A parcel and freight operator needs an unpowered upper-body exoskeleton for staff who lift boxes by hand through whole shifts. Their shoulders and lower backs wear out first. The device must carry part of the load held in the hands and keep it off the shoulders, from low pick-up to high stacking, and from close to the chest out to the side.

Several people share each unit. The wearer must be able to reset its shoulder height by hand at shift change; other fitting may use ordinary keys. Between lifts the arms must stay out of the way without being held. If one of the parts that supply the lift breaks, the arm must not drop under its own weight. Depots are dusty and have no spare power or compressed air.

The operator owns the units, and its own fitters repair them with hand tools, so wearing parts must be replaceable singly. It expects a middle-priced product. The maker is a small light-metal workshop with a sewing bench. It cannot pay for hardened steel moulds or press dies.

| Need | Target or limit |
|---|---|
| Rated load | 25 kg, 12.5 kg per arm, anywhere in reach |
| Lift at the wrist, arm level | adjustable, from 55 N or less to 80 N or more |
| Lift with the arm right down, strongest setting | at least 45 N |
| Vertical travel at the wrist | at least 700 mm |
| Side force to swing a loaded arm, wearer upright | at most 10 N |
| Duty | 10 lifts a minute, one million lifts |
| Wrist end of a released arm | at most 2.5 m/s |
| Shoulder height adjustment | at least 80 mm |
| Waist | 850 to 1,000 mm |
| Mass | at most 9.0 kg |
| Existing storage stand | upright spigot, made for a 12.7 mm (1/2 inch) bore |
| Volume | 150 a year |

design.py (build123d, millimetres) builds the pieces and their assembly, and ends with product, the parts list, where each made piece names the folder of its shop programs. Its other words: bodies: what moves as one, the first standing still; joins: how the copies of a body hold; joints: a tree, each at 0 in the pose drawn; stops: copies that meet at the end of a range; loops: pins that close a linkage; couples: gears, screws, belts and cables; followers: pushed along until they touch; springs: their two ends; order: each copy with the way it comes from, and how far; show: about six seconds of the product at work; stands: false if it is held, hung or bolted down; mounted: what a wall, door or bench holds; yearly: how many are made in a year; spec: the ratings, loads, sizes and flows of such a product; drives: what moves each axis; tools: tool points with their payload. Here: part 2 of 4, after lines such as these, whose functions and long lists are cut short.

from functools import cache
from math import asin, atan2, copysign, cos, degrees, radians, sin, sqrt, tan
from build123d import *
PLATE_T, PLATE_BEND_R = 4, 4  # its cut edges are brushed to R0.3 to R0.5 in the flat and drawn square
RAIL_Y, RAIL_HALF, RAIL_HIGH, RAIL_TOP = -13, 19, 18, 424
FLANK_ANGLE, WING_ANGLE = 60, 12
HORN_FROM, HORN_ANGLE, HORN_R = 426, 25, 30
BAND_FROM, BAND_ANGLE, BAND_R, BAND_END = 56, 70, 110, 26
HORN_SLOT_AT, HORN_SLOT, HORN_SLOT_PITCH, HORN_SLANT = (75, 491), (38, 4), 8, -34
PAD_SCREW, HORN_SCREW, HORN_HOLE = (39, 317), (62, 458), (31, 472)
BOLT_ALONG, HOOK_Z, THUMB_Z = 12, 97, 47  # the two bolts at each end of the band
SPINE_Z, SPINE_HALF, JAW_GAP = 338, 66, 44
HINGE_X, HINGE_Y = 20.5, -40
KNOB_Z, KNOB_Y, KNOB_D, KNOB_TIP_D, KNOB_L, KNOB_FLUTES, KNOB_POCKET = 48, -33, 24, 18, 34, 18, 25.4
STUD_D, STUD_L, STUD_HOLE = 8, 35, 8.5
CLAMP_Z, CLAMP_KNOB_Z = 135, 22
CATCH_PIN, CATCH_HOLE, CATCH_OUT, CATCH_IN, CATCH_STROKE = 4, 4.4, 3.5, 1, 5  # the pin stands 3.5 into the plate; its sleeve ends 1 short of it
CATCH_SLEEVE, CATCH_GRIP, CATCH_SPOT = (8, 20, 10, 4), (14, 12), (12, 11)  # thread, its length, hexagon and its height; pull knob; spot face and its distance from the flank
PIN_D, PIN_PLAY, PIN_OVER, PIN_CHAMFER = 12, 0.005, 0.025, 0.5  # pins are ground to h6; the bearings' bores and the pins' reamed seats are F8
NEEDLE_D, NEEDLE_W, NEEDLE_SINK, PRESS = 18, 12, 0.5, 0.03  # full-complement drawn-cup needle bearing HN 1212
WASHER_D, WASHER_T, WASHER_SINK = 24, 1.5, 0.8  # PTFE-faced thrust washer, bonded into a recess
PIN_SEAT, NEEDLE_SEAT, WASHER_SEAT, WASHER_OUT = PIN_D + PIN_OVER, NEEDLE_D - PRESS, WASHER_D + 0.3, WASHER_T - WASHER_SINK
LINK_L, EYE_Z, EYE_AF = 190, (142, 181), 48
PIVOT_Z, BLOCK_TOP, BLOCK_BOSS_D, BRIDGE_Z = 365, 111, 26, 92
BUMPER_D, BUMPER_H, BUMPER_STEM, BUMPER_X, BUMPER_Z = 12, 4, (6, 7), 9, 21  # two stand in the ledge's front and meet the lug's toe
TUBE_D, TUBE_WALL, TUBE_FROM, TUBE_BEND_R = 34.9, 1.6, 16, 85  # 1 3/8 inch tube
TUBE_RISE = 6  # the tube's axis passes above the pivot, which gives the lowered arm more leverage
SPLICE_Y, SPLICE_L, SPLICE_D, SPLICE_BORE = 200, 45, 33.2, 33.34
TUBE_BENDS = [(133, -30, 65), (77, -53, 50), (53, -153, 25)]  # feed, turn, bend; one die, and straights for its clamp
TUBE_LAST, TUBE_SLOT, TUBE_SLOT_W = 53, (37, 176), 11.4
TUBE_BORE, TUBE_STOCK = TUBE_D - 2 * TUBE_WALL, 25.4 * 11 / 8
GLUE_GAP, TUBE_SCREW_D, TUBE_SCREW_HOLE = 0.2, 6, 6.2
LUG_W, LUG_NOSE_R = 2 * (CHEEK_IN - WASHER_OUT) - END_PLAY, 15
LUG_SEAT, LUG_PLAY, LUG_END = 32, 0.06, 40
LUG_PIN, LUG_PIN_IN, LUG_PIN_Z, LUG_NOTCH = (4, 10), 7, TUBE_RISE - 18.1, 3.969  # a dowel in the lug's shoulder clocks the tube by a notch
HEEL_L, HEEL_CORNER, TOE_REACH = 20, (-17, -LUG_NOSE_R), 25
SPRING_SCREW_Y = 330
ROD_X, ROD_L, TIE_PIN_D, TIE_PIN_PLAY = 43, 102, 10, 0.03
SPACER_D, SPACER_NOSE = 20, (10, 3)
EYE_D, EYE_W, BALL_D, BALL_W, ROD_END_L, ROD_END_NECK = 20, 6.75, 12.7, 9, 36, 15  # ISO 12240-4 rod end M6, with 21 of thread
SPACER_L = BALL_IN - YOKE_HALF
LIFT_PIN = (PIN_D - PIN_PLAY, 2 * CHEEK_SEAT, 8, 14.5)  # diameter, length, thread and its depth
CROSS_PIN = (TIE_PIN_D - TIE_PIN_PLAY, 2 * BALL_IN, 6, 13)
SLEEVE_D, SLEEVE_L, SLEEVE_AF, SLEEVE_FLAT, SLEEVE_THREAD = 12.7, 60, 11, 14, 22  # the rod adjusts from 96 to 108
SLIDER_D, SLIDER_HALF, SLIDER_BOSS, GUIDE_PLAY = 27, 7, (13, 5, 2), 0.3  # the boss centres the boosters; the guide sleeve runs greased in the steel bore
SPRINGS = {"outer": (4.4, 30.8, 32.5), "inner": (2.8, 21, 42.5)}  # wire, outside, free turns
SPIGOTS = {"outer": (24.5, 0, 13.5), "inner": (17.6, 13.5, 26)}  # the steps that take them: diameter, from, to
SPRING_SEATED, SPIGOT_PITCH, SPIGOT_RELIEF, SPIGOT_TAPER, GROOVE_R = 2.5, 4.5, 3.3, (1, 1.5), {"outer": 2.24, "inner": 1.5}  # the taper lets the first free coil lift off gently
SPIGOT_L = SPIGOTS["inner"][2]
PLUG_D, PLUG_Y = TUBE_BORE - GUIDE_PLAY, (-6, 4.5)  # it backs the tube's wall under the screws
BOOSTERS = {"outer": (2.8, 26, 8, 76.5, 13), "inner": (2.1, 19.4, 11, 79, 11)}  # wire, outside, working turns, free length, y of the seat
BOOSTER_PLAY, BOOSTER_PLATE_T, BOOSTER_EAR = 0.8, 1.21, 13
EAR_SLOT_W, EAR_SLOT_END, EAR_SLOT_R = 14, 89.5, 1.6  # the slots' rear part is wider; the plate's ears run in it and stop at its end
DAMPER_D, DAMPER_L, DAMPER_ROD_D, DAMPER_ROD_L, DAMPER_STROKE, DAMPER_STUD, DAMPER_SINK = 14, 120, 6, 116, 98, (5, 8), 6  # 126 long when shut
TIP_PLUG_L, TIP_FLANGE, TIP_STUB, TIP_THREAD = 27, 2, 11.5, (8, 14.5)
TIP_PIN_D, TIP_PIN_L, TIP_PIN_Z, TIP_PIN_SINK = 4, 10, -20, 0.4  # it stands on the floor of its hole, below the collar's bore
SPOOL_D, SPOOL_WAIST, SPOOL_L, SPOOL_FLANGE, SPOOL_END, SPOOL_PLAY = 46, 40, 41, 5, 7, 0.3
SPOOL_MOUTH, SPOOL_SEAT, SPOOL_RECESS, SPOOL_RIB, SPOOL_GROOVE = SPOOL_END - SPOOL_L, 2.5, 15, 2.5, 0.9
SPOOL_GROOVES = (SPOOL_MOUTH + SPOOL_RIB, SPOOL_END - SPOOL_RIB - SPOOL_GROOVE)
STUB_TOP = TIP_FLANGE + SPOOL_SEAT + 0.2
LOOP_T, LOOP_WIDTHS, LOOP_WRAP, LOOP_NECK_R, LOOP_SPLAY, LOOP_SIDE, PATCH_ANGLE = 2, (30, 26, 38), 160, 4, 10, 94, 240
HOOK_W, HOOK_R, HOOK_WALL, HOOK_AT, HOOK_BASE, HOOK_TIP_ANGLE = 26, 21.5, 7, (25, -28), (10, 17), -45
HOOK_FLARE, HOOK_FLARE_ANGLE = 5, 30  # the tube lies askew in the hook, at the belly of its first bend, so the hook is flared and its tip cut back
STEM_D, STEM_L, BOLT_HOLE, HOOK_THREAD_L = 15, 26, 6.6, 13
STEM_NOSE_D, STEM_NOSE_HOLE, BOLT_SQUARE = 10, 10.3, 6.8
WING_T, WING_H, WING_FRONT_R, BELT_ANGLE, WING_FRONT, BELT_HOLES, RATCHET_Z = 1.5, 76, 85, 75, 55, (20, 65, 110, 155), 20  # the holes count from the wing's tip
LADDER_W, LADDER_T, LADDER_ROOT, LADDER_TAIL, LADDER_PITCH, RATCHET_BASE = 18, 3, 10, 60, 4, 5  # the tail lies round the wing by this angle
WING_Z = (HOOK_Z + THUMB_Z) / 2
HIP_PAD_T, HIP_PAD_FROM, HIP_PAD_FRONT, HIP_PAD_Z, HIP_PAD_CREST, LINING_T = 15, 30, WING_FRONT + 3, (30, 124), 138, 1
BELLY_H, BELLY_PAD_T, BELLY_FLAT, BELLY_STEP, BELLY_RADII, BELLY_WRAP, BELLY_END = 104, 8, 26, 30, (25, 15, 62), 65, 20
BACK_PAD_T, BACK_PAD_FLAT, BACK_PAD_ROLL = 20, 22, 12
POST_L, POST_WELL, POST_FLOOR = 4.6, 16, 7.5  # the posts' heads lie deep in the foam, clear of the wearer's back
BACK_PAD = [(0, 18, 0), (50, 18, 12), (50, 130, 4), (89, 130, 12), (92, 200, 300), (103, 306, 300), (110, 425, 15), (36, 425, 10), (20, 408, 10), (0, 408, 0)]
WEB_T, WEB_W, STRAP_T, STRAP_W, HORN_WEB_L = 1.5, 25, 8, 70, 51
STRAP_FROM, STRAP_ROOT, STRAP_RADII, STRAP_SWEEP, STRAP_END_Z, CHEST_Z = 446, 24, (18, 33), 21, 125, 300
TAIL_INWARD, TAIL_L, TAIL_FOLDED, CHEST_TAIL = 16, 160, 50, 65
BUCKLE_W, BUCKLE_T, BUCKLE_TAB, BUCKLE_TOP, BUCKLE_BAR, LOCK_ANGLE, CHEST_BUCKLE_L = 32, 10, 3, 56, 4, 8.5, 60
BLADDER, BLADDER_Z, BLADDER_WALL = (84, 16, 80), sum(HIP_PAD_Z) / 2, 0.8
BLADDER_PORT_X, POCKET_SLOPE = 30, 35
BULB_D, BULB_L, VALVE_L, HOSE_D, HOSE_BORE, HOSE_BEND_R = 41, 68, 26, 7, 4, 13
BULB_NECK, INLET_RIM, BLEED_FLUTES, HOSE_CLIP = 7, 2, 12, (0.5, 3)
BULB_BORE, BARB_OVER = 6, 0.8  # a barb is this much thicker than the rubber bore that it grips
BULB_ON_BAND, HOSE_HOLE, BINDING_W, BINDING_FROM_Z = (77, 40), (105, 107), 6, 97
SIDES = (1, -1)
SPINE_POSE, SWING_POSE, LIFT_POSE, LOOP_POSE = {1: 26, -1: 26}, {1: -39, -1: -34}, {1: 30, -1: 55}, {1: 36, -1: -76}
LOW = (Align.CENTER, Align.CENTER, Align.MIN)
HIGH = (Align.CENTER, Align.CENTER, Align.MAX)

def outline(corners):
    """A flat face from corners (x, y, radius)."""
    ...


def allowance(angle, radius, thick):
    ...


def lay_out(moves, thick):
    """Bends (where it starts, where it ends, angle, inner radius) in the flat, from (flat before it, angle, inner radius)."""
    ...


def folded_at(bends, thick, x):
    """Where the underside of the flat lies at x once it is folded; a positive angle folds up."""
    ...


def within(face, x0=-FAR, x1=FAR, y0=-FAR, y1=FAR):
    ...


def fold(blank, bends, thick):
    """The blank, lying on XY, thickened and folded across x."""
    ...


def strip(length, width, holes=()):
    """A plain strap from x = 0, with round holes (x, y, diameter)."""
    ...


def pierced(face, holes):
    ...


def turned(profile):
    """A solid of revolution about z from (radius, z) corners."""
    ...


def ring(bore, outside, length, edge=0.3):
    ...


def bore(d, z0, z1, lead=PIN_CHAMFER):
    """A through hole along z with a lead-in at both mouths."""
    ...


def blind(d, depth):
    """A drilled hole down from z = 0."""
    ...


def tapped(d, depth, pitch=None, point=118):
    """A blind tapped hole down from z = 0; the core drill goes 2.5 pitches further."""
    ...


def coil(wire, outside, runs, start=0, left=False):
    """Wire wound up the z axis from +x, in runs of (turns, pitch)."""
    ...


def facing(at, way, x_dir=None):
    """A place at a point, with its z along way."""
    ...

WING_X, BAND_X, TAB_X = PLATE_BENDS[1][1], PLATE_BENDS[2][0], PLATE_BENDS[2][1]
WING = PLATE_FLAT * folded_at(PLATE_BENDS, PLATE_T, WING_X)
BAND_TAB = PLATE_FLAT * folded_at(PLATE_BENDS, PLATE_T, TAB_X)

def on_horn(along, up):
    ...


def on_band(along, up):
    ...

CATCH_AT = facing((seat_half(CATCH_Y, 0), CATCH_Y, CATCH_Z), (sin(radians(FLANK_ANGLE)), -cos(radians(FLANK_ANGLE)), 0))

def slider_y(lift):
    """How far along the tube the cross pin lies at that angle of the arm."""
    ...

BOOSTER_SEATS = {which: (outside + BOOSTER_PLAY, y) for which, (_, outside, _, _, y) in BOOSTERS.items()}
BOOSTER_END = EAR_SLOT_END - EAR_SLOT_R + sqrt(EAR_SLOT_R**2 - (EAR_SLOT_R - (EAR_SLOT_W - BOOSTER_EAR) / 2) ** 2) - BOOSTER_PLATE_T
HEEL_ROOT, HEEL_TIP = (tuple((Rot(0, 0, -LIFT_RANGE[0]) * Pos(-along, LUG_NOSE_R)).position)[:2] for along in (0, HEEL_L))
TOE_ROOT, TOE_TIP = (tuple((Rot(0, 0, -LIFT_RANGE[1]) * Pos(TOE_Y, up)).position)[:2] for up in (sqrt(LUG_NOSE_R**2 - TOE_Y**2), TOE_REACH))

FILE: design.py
@cache
def tube_path():
    """The right tube's centre line, and the place at its tip with z along the tube."""
    place, edges = facing((0, SPLICE_Y, 0), (0, 1, 0), (0, 0, 1)), []
    for feed, turn, angle in TUBE_BENDS:
        start = place * Pos(0, 0, feed) * Rot(0, 0, turn)
        middle, end = (start * Pos(TUBE_BEND_R, 0, 0) * Rot(0, angle * share, 0) * Pos(-TUBE_BEND_R, 0, 0) for share in (0.5, 1))
        edges += [Edge.make_line(place.position, start.position), Edge.make_three_point_arc(start.position, middle.position, end.position)]
        place = end
    tip = place * Pos(0, 0, TUBE_LAST)
    return Wire([*edges, Edge.make_line(place.position, tip.position)]), tip


def ear_slot(corner=EAR_SLOT_R):
    """x along the tube."""
    half = EAR_SLOT_W / 2
    return outline([(TUBE_SLOT[0], -half, half - 0.5), (EAR_SLOT_END, -half, corner), (EAR_SLOT_END, half, corner), (TUBE_SLOT[0], half, half - 0.5)])


def make_slotted_tube():
    """Along z, from the lift pivot."""
    r, R, seat, spigot_r, end = TUBE_BORE / 2, TUBE_D / 2, LUG_SEAT / 2, SPLICE_D / 2, SPLICE_Y + SPLICE_L
    with BuildPart() as tube:
        add(turned([(seat + 0.4, TUBE_FROM), (R, TUBE_FROM), (R, SPLICE_Y), (spigot_r, SPLICE_Y), (spigot_r, end - 0.3), (spigot_r - 0.3, end), (r, end), (r, LUG_END + 1), (seat, LUG_END + 0.5), (seat, TUBE_FROM + 0.4)]))
        with BuildSketch(Plane.YZ):
            with Locations((0, sum(TUBE_SLOT) / 2)):
                SlotOverall(TUBE_SLOT[1] - TUBE_SLOT[0], TUBE_SLOT_W, rotation=90)
            add(ear_slot(), rotation=90)
        extrude(amount=TUBE_D, both=True, mode=Mode.SUBTRACT)
        with BuildSketch(Plane.XZ):
            with Locations((0, TUBE_FROM)):
                SlotCenterToCenter(2 * (LUG_PIN[1] - LUG_PIN_IN), LUG_NOTCH, rotation=90)
        extrude(amount=-TUBE_D, mode=Mode.SUBTRACT)
    return tube.part


@cache
def make_right_tube():
    path, tip = tube_path()
    with BuildPart() as tube:
        with BuildSketch(Plane((0, SPLICE_Y, 0), z_dir=(0, 1, 0))):
            Circle(TUBE_D / 2)
            Circle(TUBE_BORE / 2, mode=Mode.SUBTRACT)
        sweep(path=path)
        add(facing((0, SPLICE_Y, 0), (0, -1, 0)) * blind(SPLICE_BORE, SPLICE_L + 0.5), mode=Mode.SUBTRACT)
        with Locations((0, SPRING_SCREW_Y, 0)):
            Cylinder(TUBE_SCREW_HOLE / 2, TUBE_D + 4, mode=Mode.SUBTRACT)
        with Locations(tip * Pos(0, 0, TIP_PIN_Z) * Rot(-90, 0, 0)):
            Cylinder(TIP_PIN_D / 2, TUBE_D, align=LOW, mode=Mode.SUBTRACT)
    return tube.part


def make_left_tube():
    return mirrored(make_right_tube(), Plane.YZ)


def lug_side():
    """The lug's head from the side: y along the tube, z up. The heel's flank lies level when the arm is right down, the toe's stands upright when it is right up."""
    with BuildSketch() as side:
        with BuildLine():
            Polyline(TOE_ROOT, TOE_TIP, (TUBE_FROM, TOE_TIP[1]), (TUBE_FROM, -TUBE_D / 2), HEEL_CORNER, HEEL_TIP, HEEL_ROOT)
            RadiusArc(HEEL_ROOT, TOE_ROOT, LUG_NOSE_R)
        make_face()
        fillet(side.vertices().sort_by_distance((*TOE_ROOT, 0))[0], 8.5)
    return side.sketch


def make_root_lug():
    r, half, axis = (LUG_SEAT - LUG_PLAY) / 2, LUG_W / 2, facing((0, 0, TUBE_RISE), (0, 1, 0))
    (wide, ledge), (narrow, floor) = BOOSTER_SEATS.values()
    with BuildPart() as lug:
        with BuildSketch(Plane.YZ):
            add(lug_side())
        extrude(amount=half, both=True)
        add(axis * turned([(0, TUBE_FROM), (r, TUBE_FROM), (r, LUG_END - 0.8), (r - 0.8, LUG_END), (0, LUG_END)]))
        add(axis * turned([(0, floor), (narrow / 2, floor), (narrow / 2, ledge), (wide / 2, ledge), (wide / 2, LUG_END - PIN_CHAMFER), (wide / 2 + PIN_CHAMFER, LUG_END), (0, LUG_END)]), mode=Mode.SUBTRACT)
        with Locations([facing((side * half, 0, 0), (side, 0, 0)) for side in SIDES]):
            Cylinder(WASHER_SEAT / 2, WASHER_SINK, align=HIGH, mode=Mode.SUBTRACT)
        add(facing((0, 0, 0), (1, 0, 0)) * bore(NEEDLE_SEAT, WASHER_SINK - half, half - WASHER_SINK), mode=Mode.SUBTRACT)
        add(facing((0, TUBE_FROM, LUG_PIN_Z), (0, 1, 0)) * blind(LUG_PIN[0] - PRESS, LUG_PIN_IN + 0.5), mode=Mode.SUBTRACT)
    return lug.part


def tapped_pin(d, length, thread, depth):
    """A pin about z = 0 with a tapped hole in each end."""
    r, c = d / 2, PIN_CHAMFER
    with BuildPart() as pin:
        add(turned([(0, -length / 2), (r - c, -length / 2), (r, c - length / 2), (r, length / 2 - c), (r - c, length / 2), (0, length / 2)]))
        add([Rot(turn, 0, 0) * Pos(0, 0, length / 2) * tapped(thread, depth) for turn in (0, 180)], mode=Mode.SUBTRACT)
    return pin.part


def make_lift_pin():
    return tapped_pin(*LIFT_PIN)


def make_cross_pin():
    return tapped_pin(*CROSS_PIN)


def make_anchor_spacer():
    """It stands on the yoke's end; its nose bears on the rod end's ball."""
    r, (nose, long) = SPACER_D / 2, SPACER_NOSE
    return turned([(3.1, 0), (r - 0.5, 0), (r, 0.5), (r, SPACER_L - long), (nose / 2, SPACER_L), (3.1, SPACER_L)])


def make_tie_rod():
    """A turnbuckle sleeve, right-hand at one end and left-hand at the other. It goes on let out; drawn in to a gauge and locked, it has stretched the springs."""
    with BuildPart() as rod:
        add(Pos(0, 0, -SLEEVE_L / 2) * ring(5, SLEEVE_D, SLEEVE_L, 0.5))
        for turn in (0, 180):
            with Locations(Rot(turn, 0, 0) * Pos(0, 0, SLEEVE_L / 2)):
                Cylinder(3, SLEEVE_THREAD, align=HIGH, mode=Mode.SUBTRACT)
        with Locations((0, SLEEVE_AF / 2 + 2, 0), (0, -SLEEVE_AF / 2 - 2, 0)):
            Box(SLEEVE_D, 4, SLEEVE_FLAT, mode=Mode.SUBTRACT)
    return rod.part


def coil_bore(which):
    wire, outside, _ = SPRINGS[which]
    return outside - 2 * wire


def spigot_step(which):
    """The outline of one step: relief, crest and taper."""
    (d, low, high), neck, (narrower, taper) = SPIGOTS[which], coil_bore(which) / 2 - 0.1, SPIGOT_TAPER
    return [(neck, low), (neck, low + SPIGOT_RELIEF), (d / 2, low + SPIGOT_RELIEF), (d / 2, high - taper), (d / 2 - narrower, high)]


def groove_start(which):
    """Where the middle of the wire lies at its end, on +x."""
    return SPIGOTS[which][1] + SPRINGS[which][0] / 2


@cache
def spigot(which):
    """One step, with a round helical groove for a spring's end coils."""
    (_, low, high), r = SPIGOTS[which], GROOVE_R[which]
    half_turn = coil(2 * r, coil_bore(which) + 4 * r, [(0.5, SPIGOT_PITCH)], groove_start(which))
    with BuildPart() as step:
        add(turned([(0, low), *spigot_step(which), (0, high)]))
        for k in range(-1, round(2 * SPRING_SEATED) + 1):
            add(Pos(0, 0, k * SPIGOT_PITCH / 2) * Rot(0, 0, 180 * k) * half_turn, mode=Mode.SUBTRACT)
    return step.part


DAMPER_TAP, DAMPER_SEAT_D = (DAMPER_STUD[0], DAMPER_STUD[1] + 1.5), DAMPER_ROD_D + 0.5
SLIDER_BACK = -SLIDER_HALF - SLIDER_BOSS[1]


def make_slider():
    r, boss, lead, tip = SLIDER_D / 2, SLIDER_BOSS[0] / 2, SLIDER_BOSS[2], SLIDER_HALF + SPIGOT_L
    with BuildPart() as slider:
        add(turned([(0, SLIDER_BACK), (boss - lead, SLIDER_BACK), (boss, SLIDER_BACK + lead), (boss, -SLIDER_HALF), (r - 0.3, -SLIDER_HALF), (r, 0.3 - SLIDER_HALF), (r, SLIDER_HALF), (0, SLIDER_HALF)]))
        add([Pos(0, 0, SLIDER_HALF) * spigot(which) for which in SPIGOTS])
        with Locations((0, 0, tip)):
            Cylinder(DAMPER_SEAT_D / 2, DAMPER_SINK, align=HIGH, mode=Mode.SUBTRACT)
        add(Pos(0, 0, tip - DAMPER_SINK) * tapped(*DAMPER_TAP), mode=Mode.SUBTRACT)
        with Locations(Rot(0, 90, 0)):
            Cylinder(TIE_PIN_D / 2, TUBE_D, mode=Mode.SUBTRACT)
        Cylinder(5 / 2, -SLIDER_BACK, align=HIGH, mode=Mode.SUBTRACT)
    return slider.part


def make_guide_sleeve():
    with BuildPart() as sleeve:
        add(Pos(0, 0, -SLIDER_HALF) * ring(SLIDER_D + 0.1, TUBE_BORE - GUIDE_PLAY, 2 * SLIDER_HALF))
        with Locations(Rot(0, 90, 0)):
            Cylinder((TIE_PIN_D + 0.1) / 2, TUBE_D, mode=Mode.SUBTRACT)
    return sleeve.part


def make_spring_plug():
    r, (back, front) = PLUG_D / 2, PLUG_Y
    with BuildPart() as plug:
        add(turned([(0, back), (r - 1, back), (r, back + 1), (r, front), (0, front)]))
        add([Pos(0, 0, front) * spigot(which) for which in SPIGOTS])
        add(Pos(0, 0, front + SPIGOT_L) * tapped(*DAMPER_TAP), mode=Mode.SUBTRACT)
        with Locations(Rot(90, 0, 0)):
            Cylinder(TUBE_SCREW_D / 2, TUBE_D, mode=Mode.SUBTRACT)
    return plug.part


def spring_free(which):
    wire, _, turns = SPRINGS[which]
    return (turns + 1) * wire + 2 * SPRING_SEATED * SPIGOT_PITCH


def spring_length(which, side):
    return SPRING_SCREW_Y - PLUG_Y[1] - SLIDER_HALF - slider_y(LIFT_POSE[side]) - 2 * SPIGOTS[which][1]


def main_spring(which, side):
    """As stretched."""
    (wire, outside, turns), seated = SPRINGS[which], (SPRING_SEATED, SPIGOT_PITCH)
    return coil(wire, outside, [seated, (turns, wire + (spring_length(which, side) - spring_free(which)) / turns), seated], wire / 2)


def make_right_spring():
    return main_spring("outer", 1)


def make_left_spring():
    return main_spring("outer", -1)


def make_right_inner_spring():
    return main_spring("inner", 1)


def make_left_inner_spring():
    return main_spring("inner", -1)


def booster(which):
    """As fitted, with closed and ground ends."""
    wire, outside, turns, _, seat = BOOSTERS[which]
    closed, tip, length = (1, wire + 0.05), -wire / 10, BOOSTER_END - seat
    with BuildPart() as spring:
        add(coil(wire, outside, [closed, (turns, (length - 2 * (tip + closed[1])) / turns), closed], tip, left=which == "inner"))
        split(bisect_by=Plane.XY)
        split(bisect_by=Plane.XY.offset(length), keep=Keep.BOTTOM)
    return spring.part


def make_outer_booster():
    return booster("outer")


def make_inner_booster():
    return booster("inner")


def booster_plate_blank():
    with BuildSketch() as blank:
        Circle(TUBE_D / 2)
        Rectangle(2 * TUBE_D, BOOSTER_EAR, mode=Mode.INTERSECT)
        Circle(TUBE_BORE / 2 - 0.2)
        Circle(SLIDER_BOSS[0] / 2 + 0.25, mode=Mode.SUBTRACT)
    return blank.sketch.face()


def make_booster_plate():
    with BuildPart() as plate:
        with BuildSketch():
            add(booster_plate_blank())
        extrude(amount=BOOSTER_PLATE_T)
    return plate.part


def make_tip_plug():
    r, R = (TUBE_BORE - GLUE_GAP) / 2, TUBE_D / 2 - 0.2
    with BuildPart() as plug:
        add(turned([(0, -TIP_PLUG_L), (r - 0.8, -TIP_PLUG_L), (r, 0.8 - TIP_PLUG_L), (r, 0), (R, 0), (R, TIP_FLANGE - 0.5), (R - 0.5, TIP_FLANGE), (TIP_STUB / 2, TIP_FLANGE), (TIP_STUB / 2, STUB_TOP), (0, STUB_TOP)]))
        add(Pos(0, 0, STUB_TOP) * tapped(*TIP_THREAD), mode=Mode.SUBTRACT)
        add(facing((0, TUBE_D / 2, TIP_PIN_Z), (0, 1, 0)) * blind(TIP_PIN_D - PRESS, TIP_PIN_SINK + TIP_PIN_L), mode=Mode.SUBTRACT)
    return plug.part


def make_tip_collar():
    """It swivels on the tube's end, so the loop hangs plumb; its floor, z = 0, bears on the tip plug."""
    R, waist, room, low, top = SPOOL_D / 2, SPOOL_WAIST / 2, (TUBE_D + SPOOL_PLAY) / 2, SPOOL_MOUTH, SPOOL_END
    groove = lambda z: [(R, z), (R - 0.8, z), (R - 0.8, z + SPOOL_GROOVE), (R, z + SPOOL_GROOVE)]
    return turned([(room, 0), (room, low + 0.5), (room + 0.5, low), (R - 1, low), (R, low + 1), *groove(SPOOL_GROOVES[0]), (R, low + SPOOL_FLANGE), (waist, low + SPOOL_FLANGE), (waist, top - SPOOL_FLANGE), (R, top - SPOOL_FLANGE),
                   *groove(SPOOL_GROOVES[1]), (R, top - 2), (R - 2, top), (SPOOL_RECESS / 2, top), (SPOOL_RECESS / 2, SPOOL_SEAT), (TIP_STUB / 2 + 0.15, SPOOL_SEAT), (TIP_STUB / 2 + 0.15, 0)])


def make_hip_hook():
    """x points away from the stem, y up."""
    with BuildPart() as hook:
        with BuildSketch():
            add(hook_profile())
        extrude(amount=HOOK_W / 2, both=True)
        chamfer([edge for face in hook.faces().filter_by(Plane.XY) for edge in face.edges()], 0.8)
        with Locations([Pos(*HOOK_AT) * Rot(turn, 0, 0) * Pos(0, 0, HOOK_W / 2) for turn in (0, 180)]):
            Cone(HOOK_R - tan(radians(HOOK_FLARE_ANGLE)), HOOK_R + HOOK_FLARE * tan(radians(HOOK_FLARE_ANGLE)), HOOK_FLARE + 1, align=HIGH, mode=Mode.SUBTRACT)
        add(Rot(0, -90, 0) * tapped(6, HOOK_THREAD_L), mode=Mode.SUBTRACT)
    return hook.part

def hook_profile():
    (thick, half), (x, y) = HOOK_BASE, HOOK_AT
    with BuildSketch() as side:
        with Locations((x - 1, y + 2)):  # the wall thins toward the tip
            Circle(HOOK_R + HOOK_WALL)
        with Locations(Pos(x, y) * Rot(0, 0, HOOK_TIP_ANGLE)):
            Polygon((0, 0), (-40, -40), (40, -40), (40, 0), align=None, mode=Mode.SUBTRACT)
        Polygon((-9, half), (-9, -60), (x, -60), (x, -half - 2), (0, -half - 2), (0, half), align=None, mode=Mode.SUBTRACT)
        Polygon((0, half), (0, -half - 2), (2 * thick, -half - 2), (2 * thick, -4), (thick - 3, half), align=None)
        with Locations(HOOK_AT):
            Circle(HOOK_R, mode=Mode.SUBTRACT)
        fillet(side.vertices().sort_by_distance((2 * thick - 3, 2, 0))[0], 10)
        fillet(side.vertices().group_by(Axis.Y)[-1], 3)
    return side.sketch.face()


def make_hook_stem():
    """The hook stands on z = 0. The nose passes through the buckle's eye and the wing, so the bolt clamps metal on metal."""
    r, R, nose, top = BOLT_HOLE / 2, STEM_D / 2, STEM_NOSE_D / 2, STEM_L + BUCKLE_TAB + WING_T
    return turned([(r + 0.5, 0), (R - 0.5, 0), (R, 0.5), (R, STEM_L), (nose, STEM_L), (nose, top - 0.3), (nose - 0.3, top), (r, top), (r, 0.5)])


# ================================================================ belt, pads and straps: each is (flat blank, bends, thickness)
FRONT_ANGLE = 180 - WING_ANGLE - BAND_ANGLE


def belt_wing_flat():
    bends = lay_out([(BAND_END, -BELT_ANGLE, WING_FRONT_R)], WING_T)
    end, h = bends[0][1] + WING_FRONT, WING_H / 2
    holes = [(BOLT_ALONG, z - WING_Z, STEM_NOSE_HOLE) for z in (HOOK_Z, THUMB_Z)] + [(end - from_tip, z * RATCHET_Z, 5.5) for from_tip in BELT_HOLES for z in SIDES]
    return pierced(outline([(0, -h, 8), (end, -h, 12), (end, h, 12), (0, h, 8)]), holes), bends, WING_T


WING_AT = BAND_TAB * Pos(0, WING_Z, PLATE_T)


def on_wing_front(from_tip):
    """On the inner face of the right wing."""
    _, bends, thick = belt_wing_flat()
    return WING_AT * folded_at(bends, thick, bends[0][1] + WING_FRONT - from_tip)


def ladder_flat():
    """From its screw in the right wing's last hole across the belly, through the ratchet and round the left wing."""
    high, slant = WING_T + RATCHET_BASE, FRONT_ANGLE - BELT_ANGLE
    belly = (on_wing_front(0) * Pos(0, 0, high)).position.X / sin(radians(slant))
    root = (BELT_HOLES[-1] - WING_FRONT) / allowance(1, WING_FRONT_R, WING_T)
    bends = lay_out([(0, -root, WING_FRONT_R + high), (WING_FRONT, -2 * slant, belly), (WING_FRONT, -LADDER_TAIL, WING_FRONT_R + high)], LADDER_T)
    end, h = bends[2][1] + 20, LADDER_W / 2
    return outline([(-LADDER_ROOT, -h, 6), (end, -h, 6), (end, h, 6), (-LADDER_ROOT, h, 6)]), bends, LADDER_T


def round_the_hip(inside, thick):
    """The bends of a layer that lies so far inside the band."""
    return lay_out([(BAND_FROM - HIP_PAD_FROM, -BAND_ANGLE, BAND_R - inside), (BAND_END, -BELT_ANGLE, WING_FRONT_R - PLATE_T - inside)], thick)


def hip_pad_outline(bends):
    (low, high), end, side = HIP_PAD_Z, bends[1][1] + HIP_PAD_FRONT, bends[0][1]
    return outline([(0, low, 15), (end, low, 25), (end, HIP_PAD_CREST, 25), (side, HIP_PAD_CREST, 150), (side - 60, high, 150), (0, high, 20)])


def hip_pad_flat():
    bends = round_the_hip(HIP_PAD_T, HIP_PAD_T)
    return hip_pad_outline(bends), bends, HIP_PAD_T


def pad_binding_flat():
    """The tape along the hip pad's upper edge."""
    bends = round_the_hip(0, WEB_T)
    with BuildSketch() as tape:
        add(hip_pad_outline(bends))
        offset(amount=-BINDING_W, mode=Mode.SUBTRACT)
    return within(tape.sketch.face(), y0=BINDING_FROM_Z)[0], bends, WEB_T


def hip_lining_flat():
    bends, h = round_the_hip(HIP_PAD_T + LINING_T, LINING_T), (HIP_PAD_Z[1] - HIP_PAD_Z[0]) / 2
    end, hole = bends[1][1] + HIP_PAD_FRONT, bends[0][0] + (bends[0][1] - bends[0][0]) * (HOSE_HOLE[0] - BAND_FROM) / (TAB_X - BAND_X)
    return pierced(outline([(0, -h, 15), (end, -h, 25), (end, h, 25), (0, h, 15)]), [(hole, HOSE_HOLE[1] - sum(HIP_PAD_Z) / 2, HOSE_D)]), bends, LINING_T


BELLY_SLANT, LADDER_R = FRONT_ANGLE - BELT_ANGLE, ladder_flat()[1][1][3]
LADDER_Y = (on_wing_front(0) * Pos(0, 0, WING_T + RATCHET_BASE)).position.Y + LADDER_R * (1 - cos(radians(BELLY_SLANT)))
BELLY_SAG = LADDER_R - BELLY_RADII[0] - sqrt((LADDER_R - BELLY_RADII[0]) ** 2 - BELLY_FLAT**2)
BELLY_AT = facing((0, LADDER_Y - BELLY_SAG, WING_Z), (0, 1, 0), (1, 0, 0))
BELLY_T = WING_T + BELLY_PAD_T + LINING_T


def belly_layer(inside, thick):
    """The right half of a layer so far inside the tongue's front: behind the straps, in past the hip pad's tip, and along its lining."""
    out, back, wrap = BELLY_RADII
    bends = lambda step, run, inside=0, thick=0: lay_out([(BELLY_FLAT, -BELLY_SLANT - BELLY_STEP, out - inside - thick), (step, BELLY_STEP, back + inside), (run, -BELLY_WRAP, wrap - inside - thick)], thick)
    foot = lambda step: (on_wing_front(WING_FRONT).inverse() * BELLY_AT * folded_at(bends(step, 0), 0, bends(step, 0)[1][1])).position
    step = (foot(0).Z + PLATE_T + HIP_PAD_T + LINING_T) / sin(radians(BELLY_STEP))
    laid, h = bends(step, foot(step).X, inside, thick), BELLY_H / 2
    end = laid[2][1] + BELLY_END
    return outline([(0, -h, 0), (end, -h, BELLY_END - 2), (end, h, BELLY_END - 2), (0, h, 0)]), laid, thick


def belly_plate_flat():
    return belly_layer(0, WING_T)


def belly_pad_flat():
    return belly_layer(WING_T, BELLY_PAD_T)


def belly_lining_flat():
    return belly_layer(BELLY_T - LINING_T, LINING_T)


def belly_keeper_flat():
    """A band round the tongue, with a hump in which both straps slide; its ends meet on the lining."""
    t, half, hump = WEB_T, BELLY_H / 2 - 0.1, RATCHET_Z + LADDER_W / 2 - 1
    edge, sewn = BELLY_T - 2 * t, BELLY_H / 2 - hump - 3 * t
    bends = lay_out([(flat, angle, t) for flat, angle in ((half, -90), (edge, -90), (sewn, 90), (t, -90), (2 * hump, -90), (t, 90), (sewn, -90), (edge, -90))], t)
    return strip(bends[-1][1] + half, WEB_W), bends, t


def back_pad_flat():
    """The right half."""
    bends = lay_out([(BACK_PAD_FLAT, -WING_ANGLE, BACK_PAD_T)], BACK_PAD_T)
    return pierced(outline(BACK_PAD), [(BACK_PAD_SCREW, PAD_SCREW[1], 6)]), bends, BACK_PAD_T


BACK_PAD_SETBACK = 2 * BACK_PAD_T * tan(radians(WING_ANGLE / 2))
BACK_PAD_Y = WING.position.Y + (BACK_PAD_FLAT + BACK_PAD_SETBACK - WING.position.X) * tan(radians(WING_ANGLE)) + BACK_PAD_T
BACK_PAD_SCREW = BACK_PAD_FLAT + allowance(WING_ANGLE, BACK_PAD_T, BACK_PAD_T) - BACK_PAD_SETBACK + PAD_SCREW[0] + (WING.position.X - BACK_PAD_FLAT - BACK_PAD_SETBACK) / cos(radians(WING_ANGLE))


BACK_PAD_BENT = back_pad_flat()[1][0][1]
BACK_PAD_WING = folded_at(*back_pad_flat()[1:], BACK_PAD_BENT) * Pos(-BACK_PAD_BENT, 0, 0)


def back_pad_side():
    """The right side of the flat, run on past both its corners."""
    low, *middle, high = (Vector(x, y) for x, y, _ in BACK_PAD[3:7])
    return [low + (low - middle[0]).normalized() * 15, *middle, high + (high - middle[1]).normalized() * 15]


def back_lining_flat():
    """The right half."""
    bends = lay_out([(BACK_PAD_FLAT, -WING_ANGLE, BACK_PAD_T - LINING_T)], LINING_T)
    short = back_pad_flat()[1][0][1] - bends[0][1]
    return outline([(x - short * (x > BACK_PAD_FLAT), y, r) for x, y, r in BACK_PAD]), bends, LINING_T


def wrist_loop_flat():
    t, (eye, neck, foot) = LOOP_T, LOOP_WIDTHS
    r, back = SPOOL_WAIST / 2, LOOP_WRAP - 90 + LOOP_SPLAY
    half = lay_out([(0, -LOOP_WRAP + 2, r), (t, back, LOOP_NECK_R)], t)
    side = (Rot(0, 2, 0) * Pos(0, 0, r) * folded_at(half, t, half[1][1] + LOOP_SIDE)).position.X
    bends = lay_out([(0, -LOOP_WRAP + 2, r), (t, back, LOOP_NECK_R), (LOOP_SIDE, -180 - 2 * LOOP_SPLAY, round(side / cos(radians(LOOP_SPLAY)), 2)), (LOOP_SIDE, back, LOOP_NECK_R), (t, -LOOP_WRAP + 2, r)], t)
    end = bends[-1][1]
    edge = [(0, eye), (bends[1][1], eye), (bends[1][1] + 12, neck), (bends[2][0], foot)]
    edge += [(end - x, w) for x, w in edge[::-1]]
    return outline([(x, -w / 2, 0) for x, w in edge] + [(x, w / 2, 0) for x, w in edge[::-1]]), bends, t


def loop_patch_flat():
    bends = lay_out([(0, -PATCH_ANGLE, SPOOL_WAIST / 2 + LOOP_T)], WEB_T)
    return strip(bends[0][1], LOOP_WIDTHS[0]), bends, WEB_T


HORN_WEB_TURN = HORN_SLOT_PITCH - HORN_SLOT[1] / 2 - 1
HORN_WEB_AT = on_horn(*HORN_SLOT_AT) * Rot(0, 0, HORN_SLANT + 90) * Pos(HORN_WEB_TURN - HORN_WEB_L, 0, -2 * WEB_T - 0.1)


def horn_webbing_flat():
    """Up the horn's front, round the bar between the two slots, and down again under itself. The first leg is sewn to the strap; the other stays free, so that a new strap can be threaded in, and the post clamps all three."""
    t, back = WEB_T, 2.4
    bends = lay_out([(HORN_WEB_L, 180, 2 * t + 0.05), (back, 90, t), (t, -90, t)], t)
    end, post = bends[2][1] + HORN_WEB_L - back - 3 * t, (HORN_WEB_AT.inverse() * on_horn(*HORN_SCREW)).position
    return strip(end, HORN_SLOT[0] - 6, [(x, side * post.Y, 6) for x in (post.X, end - post.X) for side in SIDES]), bends, t


def buckle_loop_flat():
    """Down to the buckle's bar, round it and up under the lip. The free tail lies over the hip pad and hangs inside the belt, with its end folded back."""
    bends = lay_out([(WEB_W + 3, 180 + LOCK_ANGLE, BUCKLE_BAR / 2 + 0.1), (WEB_W + 4, 90 - LOCK_ANGLE, 3), (TAIL_INWARD, 90, 3), (TAIL_L, -180, WEB_T)], WEB_T)
    return strip(bends[3][1] + TAIL_FOLDED, WEB_W), bends, WEB_T


def side_strap_flat():
    bends = lay_out([(WEB_W + 2, -FRONT_ANGLE - WING_ANGLE, 6)], WEB_T)
    return strip(bends[0][1] + 80, WEB_W), bends, WEB_T


BOLT_AT = BAND_TAB * Pos(BOLT_ALONG, 0, 0)
BUCKLE_AT = BOLT_AT * Pos(0, HOOK_Z, PLATE_T + WING_T)
BUCKLE_LOOP_AT = BUCKLE_AT * Pos(0, BUCKLE_TOP + WEB_W + 3 - BUCKLE_BAR / 2, -0.1 - WEB_T) * Rot(0, 0, -90)
SIDE_STRAP_AT = BUCKLE_AT * Pos(-WEB_W / 2, BUCKLE_TOP + 1 + WEB_W / 2, -0.1 - 2 * WEB_T)
STRAP_AT = on_horn(HORN_SCREW[0], STRAP_FROM) * Pos(0, 0, -3 * WEB_T - 0.1) * Rot(0, 0, 90)
STRAP_HANG = (WING.inverse() * SIDE_STRAP_AT * folded_at(*side_strap_flat()[1:], 100) * Pos(0, 0, WEB_T)).position.Z


def over_the_shoulder(thick, under, start, end_z):
    """A layer of the right shoulder strap: from the horn forward over the shoulder, then down to the side strap. under: how far its lower face lies under the strap's."""
    moves = lambda reach, less: [(STRAP_ROOT - start, HORN_ANGLE - 90, STRAP_RADII[0] - less), (reach, -90, STRAP_RADII[1] - less)]
    place = lambda bends, x: (WING.inverse() * STRAP_AT * Pos(start, 0, 0) * folded_at(bends, WEB_T, x)).position
    short = lay_out(moves(0, 0), WEB_T)
    corner = place(short, short[1][1])
    bends, h = lay_out(moves(corner.Z - STRAP_HANG, under), thick), STRAP_W / 2
    end, a, b, out = bends[1][1] + corner.Y - end_z, bends[0][1], bends[1][1] + 60, -STRAP_SWEEP
    tail = [(end - 60, out - h, 100), (end, out - h + 14, 10), (end, out + h, 10), (end - 60, out + h, 0)] if not under else [(end, out - h, 15), (end, out + h, 15)]
    return outline([(0, -h, 8), (a, -h, 30), (b, out - h, 150), *tail, (b, out + h, 150), (a, h, 30), (0, h, 8)]), bends, thick


def shoulder_strap_flat():
    blank, bends, thick = over_the_shoulder(WEB_T, 0, 0, STRAP_END_Z)
    return pierced(blank, [(HORN_SCREW[1] - STRAP_FROM, 0, 6)]), bends, thick


def shoulder_pad_flat():
    return over_the_shoulder(STRAP_T, STRAP_T, STRAP_ROOT - 1, STRAP_END_Z + 65)


CHEST_AT = WING * Pos(HORN_SCREW[0] + STRAP_SWEEP, CHEST_Z, STRAP_HANG - WEB_T) * Rot(0, 180, 0)


def chest_strap_flat():
    moves = [(40, WING_ANGLE, 10)]
    first = lay_out(moves, WEB_T)
    reach = (CHEST_AT * folded_at(first, WEB_T, first[0][1])).position.X - CHEST_BUCKLE_L / 2 + BUCKLE_BAR / 2
    bends = lay_out([*moves, (reach, 180 + LOCK_ANGLE, BUCKLE_BAR / 2 + 0.1), (12, -LOCK_ANGLE - WING_ANGLE, 10)], WEB_T)
    return strip(bends[2][1] + CHEST_TAIL, WEB_W), bends, WEB_T


BLADDER_AT = Pos(0, BACK_PAD_Y + LINING_T + BLADDER[1] / 2 + 2, BLADDER_Z)
POCKET_AT = BLADDER_AT * facing((0, BLADDER[1] / 2 + LINING_T, 0), (0, -1, 0), (1, 0, 0))


def bladder_pocket_flat():
    """The right half: over the bladder and down onto the hip lining."""
    bends = lambda side: lay_out([(BLADDER[0] / 2 - 5, POCKET_SLOPE, 10), (side, -POCKET_SLOPE - WING_ANGLE, 10)], LINING_T)
    foot = (WING.inverse() * POCKET_AT * folded_at(bends(0), LINING_T, 100) * Pos(0, 0, LINING_T)).position.Z
    bends = bends((-HIP_PAD_T - LINING_T - foot) / sin(radians(POCKET_SLOPE + WING_ANGLE)))
    return strip(bends[1][1] + 14, HIP_PAD_Z[1] - HIP_PAD_Z[0]), bends, LINING_T


def folded_piece(flat, halved=None):
    with BuildPart() as piece:
        add(fold(*flat))
        if halved:
            mirror(about=halved)
    return piece.part


def make_belt_wing():
    return folded_piece(belt_wing_flat())


def mirrored(part, plane):
    with BuildPart() as other:
        add(part)
        mirror(about=plane, mode=Mode.REPLACE)
    return other.part


HIP_PAD_AT = WING * Pos(HIP_PAD_FROM, 0, -HIP_PAD_T)
HOSE_IN_PAD = HIP_PAD_AT.inverse() * on_band(*HOSE_HOLE)


def make_right_hip_pad():
    with BuildPart() as pad:
        add(folded_piece(hip_pad_flat()))
        with Locations(HOSE_IN_PAD):
            Cylinder(HOSE_D / 2, 3 * HIP_PAD_T, mode=Mode.SUBTRACT)
    return pad.part


def make_left_hip_pad():
    return mirrored(folded_piece(hip_pad_flat()), Plane.XZ)


def make_right_pad_binding():
    return folded_piece(pad_binding_flat())


def make_left_pad_binding():
    return mirrored(make_right_pad_binding(), Plane.XZ)


def make_hip_lining():
    return folded_piece(hip_lining_flat())


def make_belly_plate():
    return folded_piece(belly_plate_flat(), Plane.YZ)


def make_belly_pad():
    return folded_piece(belly_pad_flat(), Plane.YZ)


def make_belly_lining():
    return folded_piece(belly_lining_flat(), Plane.YZ)


def make_belly_keeper():
    return folded_piece(belly_keeper_flat())


def make_back_lining():
    return folded_piece(back_lining_flat(), Plane.YZ)


def make_back_pad():
    side = back_pad_side()
    with BuildPart() as roll:
        with BuildSketch(Plane(side[0] + Vector(0, 0, BACK_PAD_T), x_dir=(0, 0, 1), z_dir=side[1] - side[0])):
            Rectangle(2 * BACK_PAD_ROLL, 2 * BACK_PAD_ROLL)
            with Locations((0.1 - BACK_PAD_ROLL, 0.1 - BACK_PAD_ROLL)):
                Circle(BACK_PAD_ROLL, mode=Mode.SUBTRACT)
        sweep(path=Wire.make_polygon(side, close=False), transition=Transition.RIGHT)
    with BuildPart() as pad:
        add(fold(*back_pad_flat()))
        add(BACK_PAD_WING * roll.part, mode=Mode.SUBTRACT)
        mirror(about=Plane.YZ)
        well = turned([(0, POST_FLOOR - POST_WELL / 2 / tan(radians(59))), (POST_WELL / 2, POST_FLOOR), (POST_WELL / 2, 2 * BACK_PAD_T), (0, 2 * BACK_PAD_T)])
        add([post * well for post in PAD_POSTS], mode=Mode.SUBTRACT)
    return pad.part


def make_bladder_pocket():
    return folded_piece(bladder_pocket_flat(), Plane.YZ)


def make_wrist_loop():
    return folded_piece(wrist_loop_flat())


def make_loop_patch():
    return folded_piece(loop_patch_flat())


def make_horn_webbing():
    return folded_piece(horn_webbing_flat())


def make_buckle_loop():
    return folded_piece(buckle_loop_flat())


def make_side_strap():
    return folded_piece(side_strap_flat())


def make_chest_strap():
    return folded_piece(chest_strap_flat())


def make_right_shoulder_strap():
    return folded_piece(shoulder_strap_flat())


def make_left_shoulder_strap():
    return mirrored(make_right_shoulder_strap(), Plane.XZ)


def make_right_shoulder_pad():
    return folded_piece(shoulder_pad_flat())


def make_left_shoulder_pad():
    return mirrored(make_right_shoulder_pad(), Plane.XZ)


# ================================================================ bought parts
def screw(d, length, head_d, head_h, key, dome=False):
    with BuildPart() as part:
        with BuildSketch(Plane.XZ):
            with BuildLine():
                r, rim = d / 2, 0.15 * head_h if dome else head_h - 0.6
                Polyline((key * 0.65 if dome else head_d / 2 - 0.6, head_h), (0, head_h), (0, -length), (r - 0.5, -length), (r, 0.5 - length), (r, 0), (head_d / 2, 0), (head_d / 2, rim))
                if dome:
                    SagittaArc((head_d / 2, rim), (key * 0.65, head_h), -0.12 * head_h)
                else:
                    Line((head_d / 2, rim), (head_d / 2 - 0.6, head_h))
            make_face()
        revolve(axis=Axis.Z)
        with BuildSketch(Plane.XY.offset(head_h)):
            RegularPolygon(key / 2, 6, major_radius=False)
        extrude(amount=-0.6 * head_h, mode=Mode.SUBTRACT)
    return part.part


def button_screw(d, length):
    """ISO 7380"""
    return screw(d, length, *{4: (7.6, 2.2, 2.5), 5: (9.5, 2.75, 3), 6: (10.5, 3.3, 4), 8: (14, 4.4, 5)}[d], dome=True)


def set_screw(d, length):
    """ISO 4026"""
    with BuildPart() as part:
        add(turned([(0, 0), (d / 2, 0), (d / 2, 0.6 - length), (d / 2 - 0.6, -length), (0, -length)]))
        with BuildSketch():
            RegularPolygon(d / 4, 6, major_radius=False)
        extrude(amount=-d / 2, mode=Mode.SUBTRACT)
    return part.part


def hex_nut(d, across, height):
    with BuildPart() as nut:
        with BuildSketch():
            RegularPolygon(across / 2, 6, major_radius=False)
        extrude(amount=height)
        add(turned([(0, 0), (across / 2, 0), (across * 0.6, 0.8), (across * 0.6, height - 0.8), (across / 2, height), (0, height)]), mode=Mode.INTERSECT)
        Cylinder(d / 2, height, align=LOW, mode=Mode.SUBTRACT)
    return nut.part


def dowel(d, length):
    return turned([(0, 0), (d / 2 - 0.4, 0), (d / 2, 0.4), (d / 2, length - 0.4), (d / 2 - 0.4, length), (0, length)])


def disc_springs(hole, outside, thick, height, count=1):
    """As fitted, stacked rim to rim; the first stands on its inner rim."""
    r, R, cone, edge = hole / 2, outside / 2, height - thick, 0.2
    with BuildPart() as stack:
        for k in range(count):
            disc = turned([(r, 0), (r + 0.3, 0), (R - edge, cone), (R, cone + edge), (R, height - edge), (R - edge, height), (R - edge - 0.3, height), (r, thick)])
            add(Pos(0, 0, (k + k % 2) * height) * Rot(180 * (k % 2), 0, 0) * disc)
    return stack.part


def make_damper_body():
    """Its stud points down from z = 0."""
    r, (stud, long), rod, floor = DAMPER_D / 2, DAMPER_STUD, DAMPER_ROD_D / 2 + 0.05, DAMPER_L + DAMPER_SINK - DAMPER_ROD_L
    return turned([(0, -long), (stud / 2 - 0.5, -long), (stud / 2, 0.5 - long), (stud / 2, 0), (r - 1.5, 0), (r, 1.5), (r, DAMPER_L - 1.5), (r - 1.5, DAMPER_L), (rod, DAMPER_L), (rod, floor), (0, floor)])


def make_damper_rod():
    r, (stud, long) = DAMPER_ROD_D / 2, DAMPER_STUD
    return turned([(0, -long), (stud / 2 - 0.5, -long), (stud / 2, 0.5 - long), (stud / 2, 0), (r, 0), (r, DAMPER_ROD_L), (0, DAMPER_ROD_L)])


def make_top_bumper():
    """Its head stands on z = 0; the stem is a little thicker than its hole."""
    r, stem, long = BUMPER_D / 2, BUMPER_STEM[0] / 2 + 0.15, BUMPER_STEM[1]
    return turned([(0, -long), (stem - 0.8, -long), (stem, 1.5 - long), (stem, 0), (r, 0), (r, BUMPER_H - 1), (r - 1, BUMPER_H), (0, BUMPER_H)])


def make_knob():
    r, tip = KNOB_D / 2, KNOB_TIP_D / 2
    with BuildPart() as knob:
        add(turned([(0, -STUD_L), (STUD_D / 2 - 0.6, -STUD_L), (STUD_D / 2, 0.6 - STUD_L), (STUD_D / 2, 0), (r - 1, 0), (r, 1), (r, 0.6 * KNOB_L), (tip + 1, KNOB_L - 3), (tip - 2, KNOB_L), (5, KNOB_L), (4.5, KNOB_L - 1),
                    (4.5, KNOB_L - 10), (0, KNOB_L - 10)]))
        with BuildSketch(Plane.XZ):
            Polygon((r + 1, 2), (r + 1, KNOB_L), (tip - 1.6, KNOB_L), (tip - 0.2, KNOB_L - 3.4), (r - 1.3, 0.6 * KNOB_L), (r - 1.3, 5), align=None)
        cutter = extrude(amount=0.8, both=True, mode=Mode.PRIVATE)
        with PolarLocations(0, KNOB_FLUTES):
            add(cutter, mode=Mode.SUBTRACT)
    return knob.part


def make_catch_body():
    """The threaded sleeve of an index plunger; its hexagon takes a spanner."""
    d, long, across, high = CATCH_SLEEVE
    with BuildPart() as body:
        Cylinder(d / 2, long, align=LOW)
        with BuildSketch(Plane.XY.offset(long)):
            RegularPolygon(across / 2, 6, major_radius=False)
        extrude(amount=high)
        Cylinder(CATCH_PIN / 2 + 0.05, long + high, align=LOW, mode=Mode.SUBTRACT)
    return body.part


def make_catch_pin():
    """Its pull knob rests on the sleeve's hexagon."""
    r, tip, seat, grip, top = CATCH_PIN / 2, CATCH_IN + CATCH_OUT, CATCH_SLEEVE[1] + CATCH_SLEEVE[3], CATCH_GRIP[0] / 2, CATCH_SLEEVE[1] + CATCH_SLEEVE[3] + CATCH_GRIP[1]
    return turned([(0, -tip), (r - 0.4, -tip), (r, 0.4 - tip), (r, seat), (grip - 1, seat), (grip, seat + 1), (grip, top - 1), (grip - 1, top), (0, top)])


def make_thumb_nut():
    with BuildPart() as nut:
        with BuildSketch(Plane.XY.offset(4)):
            Circle(10.5)
            with PolarLocations(12.5, 6):
                Circle(3.5, mode=Mode.SUBTRACT)
        extrude(amount=8)
        add(turned([(0, 4), (8, 4), (10.6, 6), (10.6, 10), (8, 12), (0, 12)]), mode=Mode.INTERSECT)
        Cylinder(7, 4, align=LOW)
        Cylinder(3, 10, align=LOW, mode=Mode.SUBTRACT)
    return nut.part


def make_post():
    """Threaded through; its barrel stands on z = 0, the head is at the far end."""
    return turned([(2, 0), (2.75, 0), (2.75, POST_L), (7.5, POST_L), (7.5, POST_L + 0.6), (5, POST_L + 1.2), (2, POST_L + 1.2)])


def make_wing_bolt():
    """ISO 8678 M6 x 12"""
    with BuildPart() as bolt:
        with BuildSketch(Plane.XZ):
            with BuildLine():
                Polyline((0, 3.3), (0, -12), (2.5, -12), (3, -11.5), (3, 0), (7, 0), (7, 0.6))
                SagittaArc((7, 0.6), (0, 3.3), -0.65)
            make_face()
        revolve(axis=Axis.Z)
        Box(6.4, 6.4, 2.7, align=HIGH)
    return bolt.part


def make_rod_end():
    """The eye lies about z, the shank points along x."""
    with BuildPart() as end:
        Cylinder(EYE_D / 2, EYE_W)
        chamfer(end.edges().filter_by(GeomType.CIRCLE), 1)
        add(Rot(0, 90, 0) * turned([(0, 8), (3.3, 8), (3.3, ROD_END_NECK), (3, ROD_END_NECK), (3, ROD_END_L - 0.6), (2.4, ROD_END_L), (0, ROD_END_L)]))
        Sphere(BALL_D / 2 + 0.02, mode=Mode.SUBTRACT)
    return end.part


def make_rod_end_ball():
    with BuildPart() as ball:
        Sphere(BALL_D / 2)
        Box(BALL_D, BALL_D, BALL_W, mode=Mode.INTERSECT)
        Cylinder(3, BALL_W, mode=Mode.SUBTRACT)
    return ball.part


def ladder_lock(end):
    """Two cheeks and a lip beyond the bar that ends at y = end: the lip pinches the strap's tail."""
    with BuildPart() as lock:
        with Locations((0, end + 2, 0)):
            Box(BUCKLE_W, 12, 2 * BUCKLE_BAR, align=LOW)
            Box(WEB_W + 1, 12, BUCKLE_BAR + 0.9, align=LOW, mode=Mode.SUBTRACT)
        with Locations((0, end, 0)):
            Box(WEB_W + 1, 8, 2 * BUCKLE_BAR, align=LOW, mode=Mode.SUBTRACT)
    return lock.part


def buckle_body(start, end):
    """A side-release buckle along y: the socket with its finger notches and prongs, and a ladder lock at the end."""
    with BuildPart() as body:
        with BuildSketch():
            with Locations((0, (start + end) / 2)):
                RectangleRounded(BUCKLE_W, end - start, 3)
        extrude(amount=BUCKLE_BAR)
        low, high = start + 9, end - 11
        with BuildSketch(Plane.YZ):
            add(outline([(low, 0, 0), (high, 0, 0), (high, BUCKLE_BAR, 0), (high - 4, BUCKLE_T, 3), (low + 4, BUCKLE_T, 3), (low, BUCKLE_BAR, 0)]))
        extrude(amount=BUCKLE_W / 2, both=True)
        with BuildSketch(Plane.XY.offset(BUCKLE_T - 2.5)):
            with Locations([(side * (BUCKLE_W / 2 + 3), (low + high) / 2 - 1) for side in SIDES]):
                Circle(8)
            with Locations((0, high - 6)):
                Rectangle(BUCKLE_W, 0.8)
        extrude(amount=3, mode=Mode.SUBTRACT)
        add(ladder_lock(end))
        with Locations((0, end - BUCKLE_BAR - 2.5)):
            Box(WEB_W + 1, 5, 30, mode=Mode.SUBTRACT)
    return body.part


def make_hip_buckle():
    with BuildPart() as buckle:
        add(buckle_body(13, BUCKLE_TOP))
        with BuildSketch():
            Circle(11)
            with Locations((0, 8)):
                Rectangle(22, 16)
            Circle(STEM_NOSE_HOLE / 2, mode=Mode.SUBTRACT)
        extrude(amount=BUCKLE_TAB)
    return buckle.part


def make_chest_buckle():
    with BuildPart() as buckle:
        add([buckle_body(-CHEST_BUCKLE_L / 2, CHEST_BUCKLE_L / 2), Rot(0, 0, 180) * ladder_lock(CHEST_BUCKLE_L / 2)])
        with Locations((0, BUCKLE_BAR + 2.5 - CHEST_BUCKLE_L / 2)):
            Box(WEB_W + 1, 5, 30, mode=Mode.SUBTRACT)
    return buckle.part


def make_ratchet():
    """A ratchet buckle, screwed on from below; the ladder strap runs through it along x."""
    with BuildPart() as ratchet:
        with BuildSketch(Plane.XZ):
            add(outline([(-20, 0, 0), (20, 0, 0), (20, 11, 3), (8, 16, 6), (-18, 19, 2), (-20, 11, 3)]))
        extrude(amount=LADDER_W / 2 + 4, both=True)
        with Locations((0, 0, RATCHET_BASE)):
            Box(44, LADDER_W + 0.6, LADDER_T + 0.2, align=LOW, mode=Mode.SUBTRACT)
        with Locations((5, 0, 12)):
            Box(2, LADDER_W + 0.6, 10, align=LOW, mode=Mode.SUBTRACT)
        Cylinder(2.5, RATCHET_BASE, align=LOW, mode=Mode.SUBTRACT)
    return ratchet.part


def make_ladder_strap():
    """Its boss stands on z = 0."""
    blank, bends, thick = ladder_flat()
    with BuildPart() as tooth:
        with BuildSketch(Plane.XZ):
            Polygon((0, thick + 0.5), (0, thick - 1.2), (LADDER_PITCH - 1, thick), (LADDER_PITCH - 1, thick + 0.5), align=None)
        extrude(amount=LADDER_W / 2 - 2, both=True)
    with BuildPart() as ladder:
        add(Pos(0, 0, RATCHET_BASE) * fold(blank, bends, thick))
        add([Pos(0, 0, RATCHET_BASE) * folded_at(bends, thick, x) * tooth.part for x in range(round(bends[1][0]), round(bends[2][1]) + 10, LADDER_PITCH)], mode=Mode.SUBTRACT)
        Cylinder(LADDER_W / 2 - 1, RATCHET_BASE, align=LOW)
        Cylinder(2.5, RATCHET_BASE + 1, align=LOW, mode=Mode.SUBTRACT)
    return ladder.part


def make_bulb():
    """Along z, the neck up; the inlet valve is in its foot."""
    with BuildPart() as bulb:
        with BuildSketch(Plane.XZ):
            Ellipse(BULB_D / 2, BULB_L / 2)
            with Locations((0, INLET_RIM / 2)):
                Rectangle(10, BULB_L + 2 * BULB_NECK - INLET_RIM)
            Ellipse(BULB_D / 2 - 2.5, BULB_L / 2 - 2.5, mode=Mode.SUBTRACT)
            Rectangle(BULB_BORE, 2 * BULB_L, mode=Mode.SUBTRACT)
            split(bisect_by=Plane.YZ)
        revolve(axis=Axis.Z)
    return bulb.part


def make_inlet_valve():
    """Its rim stands on z = 0, under the bulb's foot."""
    return turned([(1.5, 0), (4, 0), (4.5, 0.5), (4.5, INLET_RIM), (BULB_BORE / 2, INLET_RIM), (BULB_BORE / 2, BULB_NECK + 1), (1.5, BULB_NECK + 1)])


def make_bleed_valve():
    """A barb at each end and a knurled bleed screw at the side."""
    wide, narrow = (BULB_BORE + BARB_OVER) / 2, (HOSE_BORE + BARB_OVER) / 2
    with BuildPart() as valve:
        add(turned([(0, -6), (BULB_BORE / 2, -6), (wide, -5), (wide, 0), (4.5, 0), (4.5, VALVE_L - 9), (narrow, VALVE_L - 9), (narrow, VALVE_L - 4), (HOSE_BORE / 2, VALVE_L - 3), (0, VALVE_L - 3)]))
        side = Pos(0, 0, 8) * Rot(0, -90, 0)
        add(side * turned([(0, 0), (2.5, 0), (2.5, 7), (5.5, 7), (6, 7.5), (6, 14), (5, 15), (0, 15)]))
        with BuildSketch(Plane(side).offset(6)):
            with PolarLocations(6.4, BLEED_FLUTES):
                Circle(1)
        extrude(amount=10, mode=Mode.SUBTRACT)
        Cylinder(1.25, 3 * VALVE_L, mode=Mode.SUBTRACT)
    return valve.part


def make_hose_clip():
    """A one-ear clip, pinched shut."""
    band, wide = HOSE_CLIP
    with BuildPart() as clip:
        with BuildSketch():
            Circle(HOSE_D / 2 + band)
            with Locations((-HOSE_D / 2 - band, 0)):
                RectangleRounded(4, 3, 0.8)
            Circle(HOSE_D / 2, mode=Mode.SUBTRACT)
        extrude(amount=wide)
    return clip.part


def make_bladder():
    """Its port points up."""
    w, t, h = BLADDER
    barb = (HOSE_BORE + BARB_OVER) / 2
    with BuildPart() as bladder:
        Box(w, t, h)
        fillet(bladder.edges(), t / 2 - 1)
        add(Pos(BLADDER_PORT_X, 0, h / 2 - 1) * turned([(0, 0), (4, 0), (4, 3), (barb, 3), (barb, 8), (HOSE_BORE / 2, 9), (0, 9)]))
        with BuildPart(mode=Mode.SUBTRACT) as air:
            Box(*(size - 2 * BLADDER_WALL for size in BLADDER))
            fillet(air.edges(), t / 2 - 1 - BLADDER_WALL)
        with Locations((BLADDER_PORT_X, 0, h / 2)):
            Cylinder(1.25, 20, mode=Mode.SUBTRACT)
    return bladder.part


BULB_CENTRE, HOSE_CORNER = (on_band(*BULB_ON_BAND) * Pos(0, 0, PLATE_T + BULB_D / 2 + 1)).position, (on_band(*HOSE_HOLE) * Pos(0, 0, PLATE_T + HOSE_D)).position
BULB_AT = facing(BULB_CENTRE, HOSE_CORNER - BULB_CENTRE, (HOSE_CORNER - BULB_CENTRE).cross(Vector(0.2, -1, 0)))
VALVE_AT = BULB_AT * Pos(0, 0, BULB_L / 2 + BULB_NECK)


def make_hose():
    """From the valve through the hip pad, and down into the bladder."""
    start, end = VALVE_AT * Pos(0, 0, VALVE_L - 9), BLADDER_AT * Pos(BLADDER_PORT_X, 0, BLADDER[2] / 2 + 2)
    with BuildPart() as hose:
        with BuildLine() as way:
            FilletPolyline(start.position, HOSE_CORNER, (on_band(*HOSE_HOLE) * Pos(0, 0, -HIP_PAD_T - 12)).position, (end * Pos(0, 0, 2 * HOSE_BEND_R + 2)).position, end.position, radius=HOSE_BEND_R)
        with BuildSketch(Plane(start)):
            Circle(HOSE_D / 2)
            Circle(HOSE_BORE / 2, mode=Mode.SUBTRACT)
        sweep(path=way.wire())
    return hose.part

# ================================================================ places
SPINE = Pos(0, 0, SPINE_Z)
CATCH = SPINE * CATCH_AT * Pos(0, 0, CATCH_IN)
KNOB_HEIGHTS = [SPINE_Z + KNOB_Z, SPINE_Z - KNOB_Z, CLAMP_Z + CLAMP_KNOB_Z]
NUTS = [facing((0, RAIL_Y + PLATE_T, z), (0, 1, 0), (turn, 0, 0)) for z, turn in zip(KNOB_HEIGHTS, (1, -1, 1))]
HINGE = {s: Pos(s * HINGE_X, HINGE_Y, SPINE_Z) for s in SIDES}
LINK = {s: HINGE[s] * Rot(0, 0, s * SPINE_POSE[s]) for s in SIDES}
EYE = {s: LINK[s] * Pos(s * LINK_L, 0, 0) for s in SIDES}
BLOCK = {s: EYE[s] * Pos(0, 0, PIVOT_Z - SPINE_Z) * Rot(0, 0, s * SWING_POSE[s]) for s in SIDES}
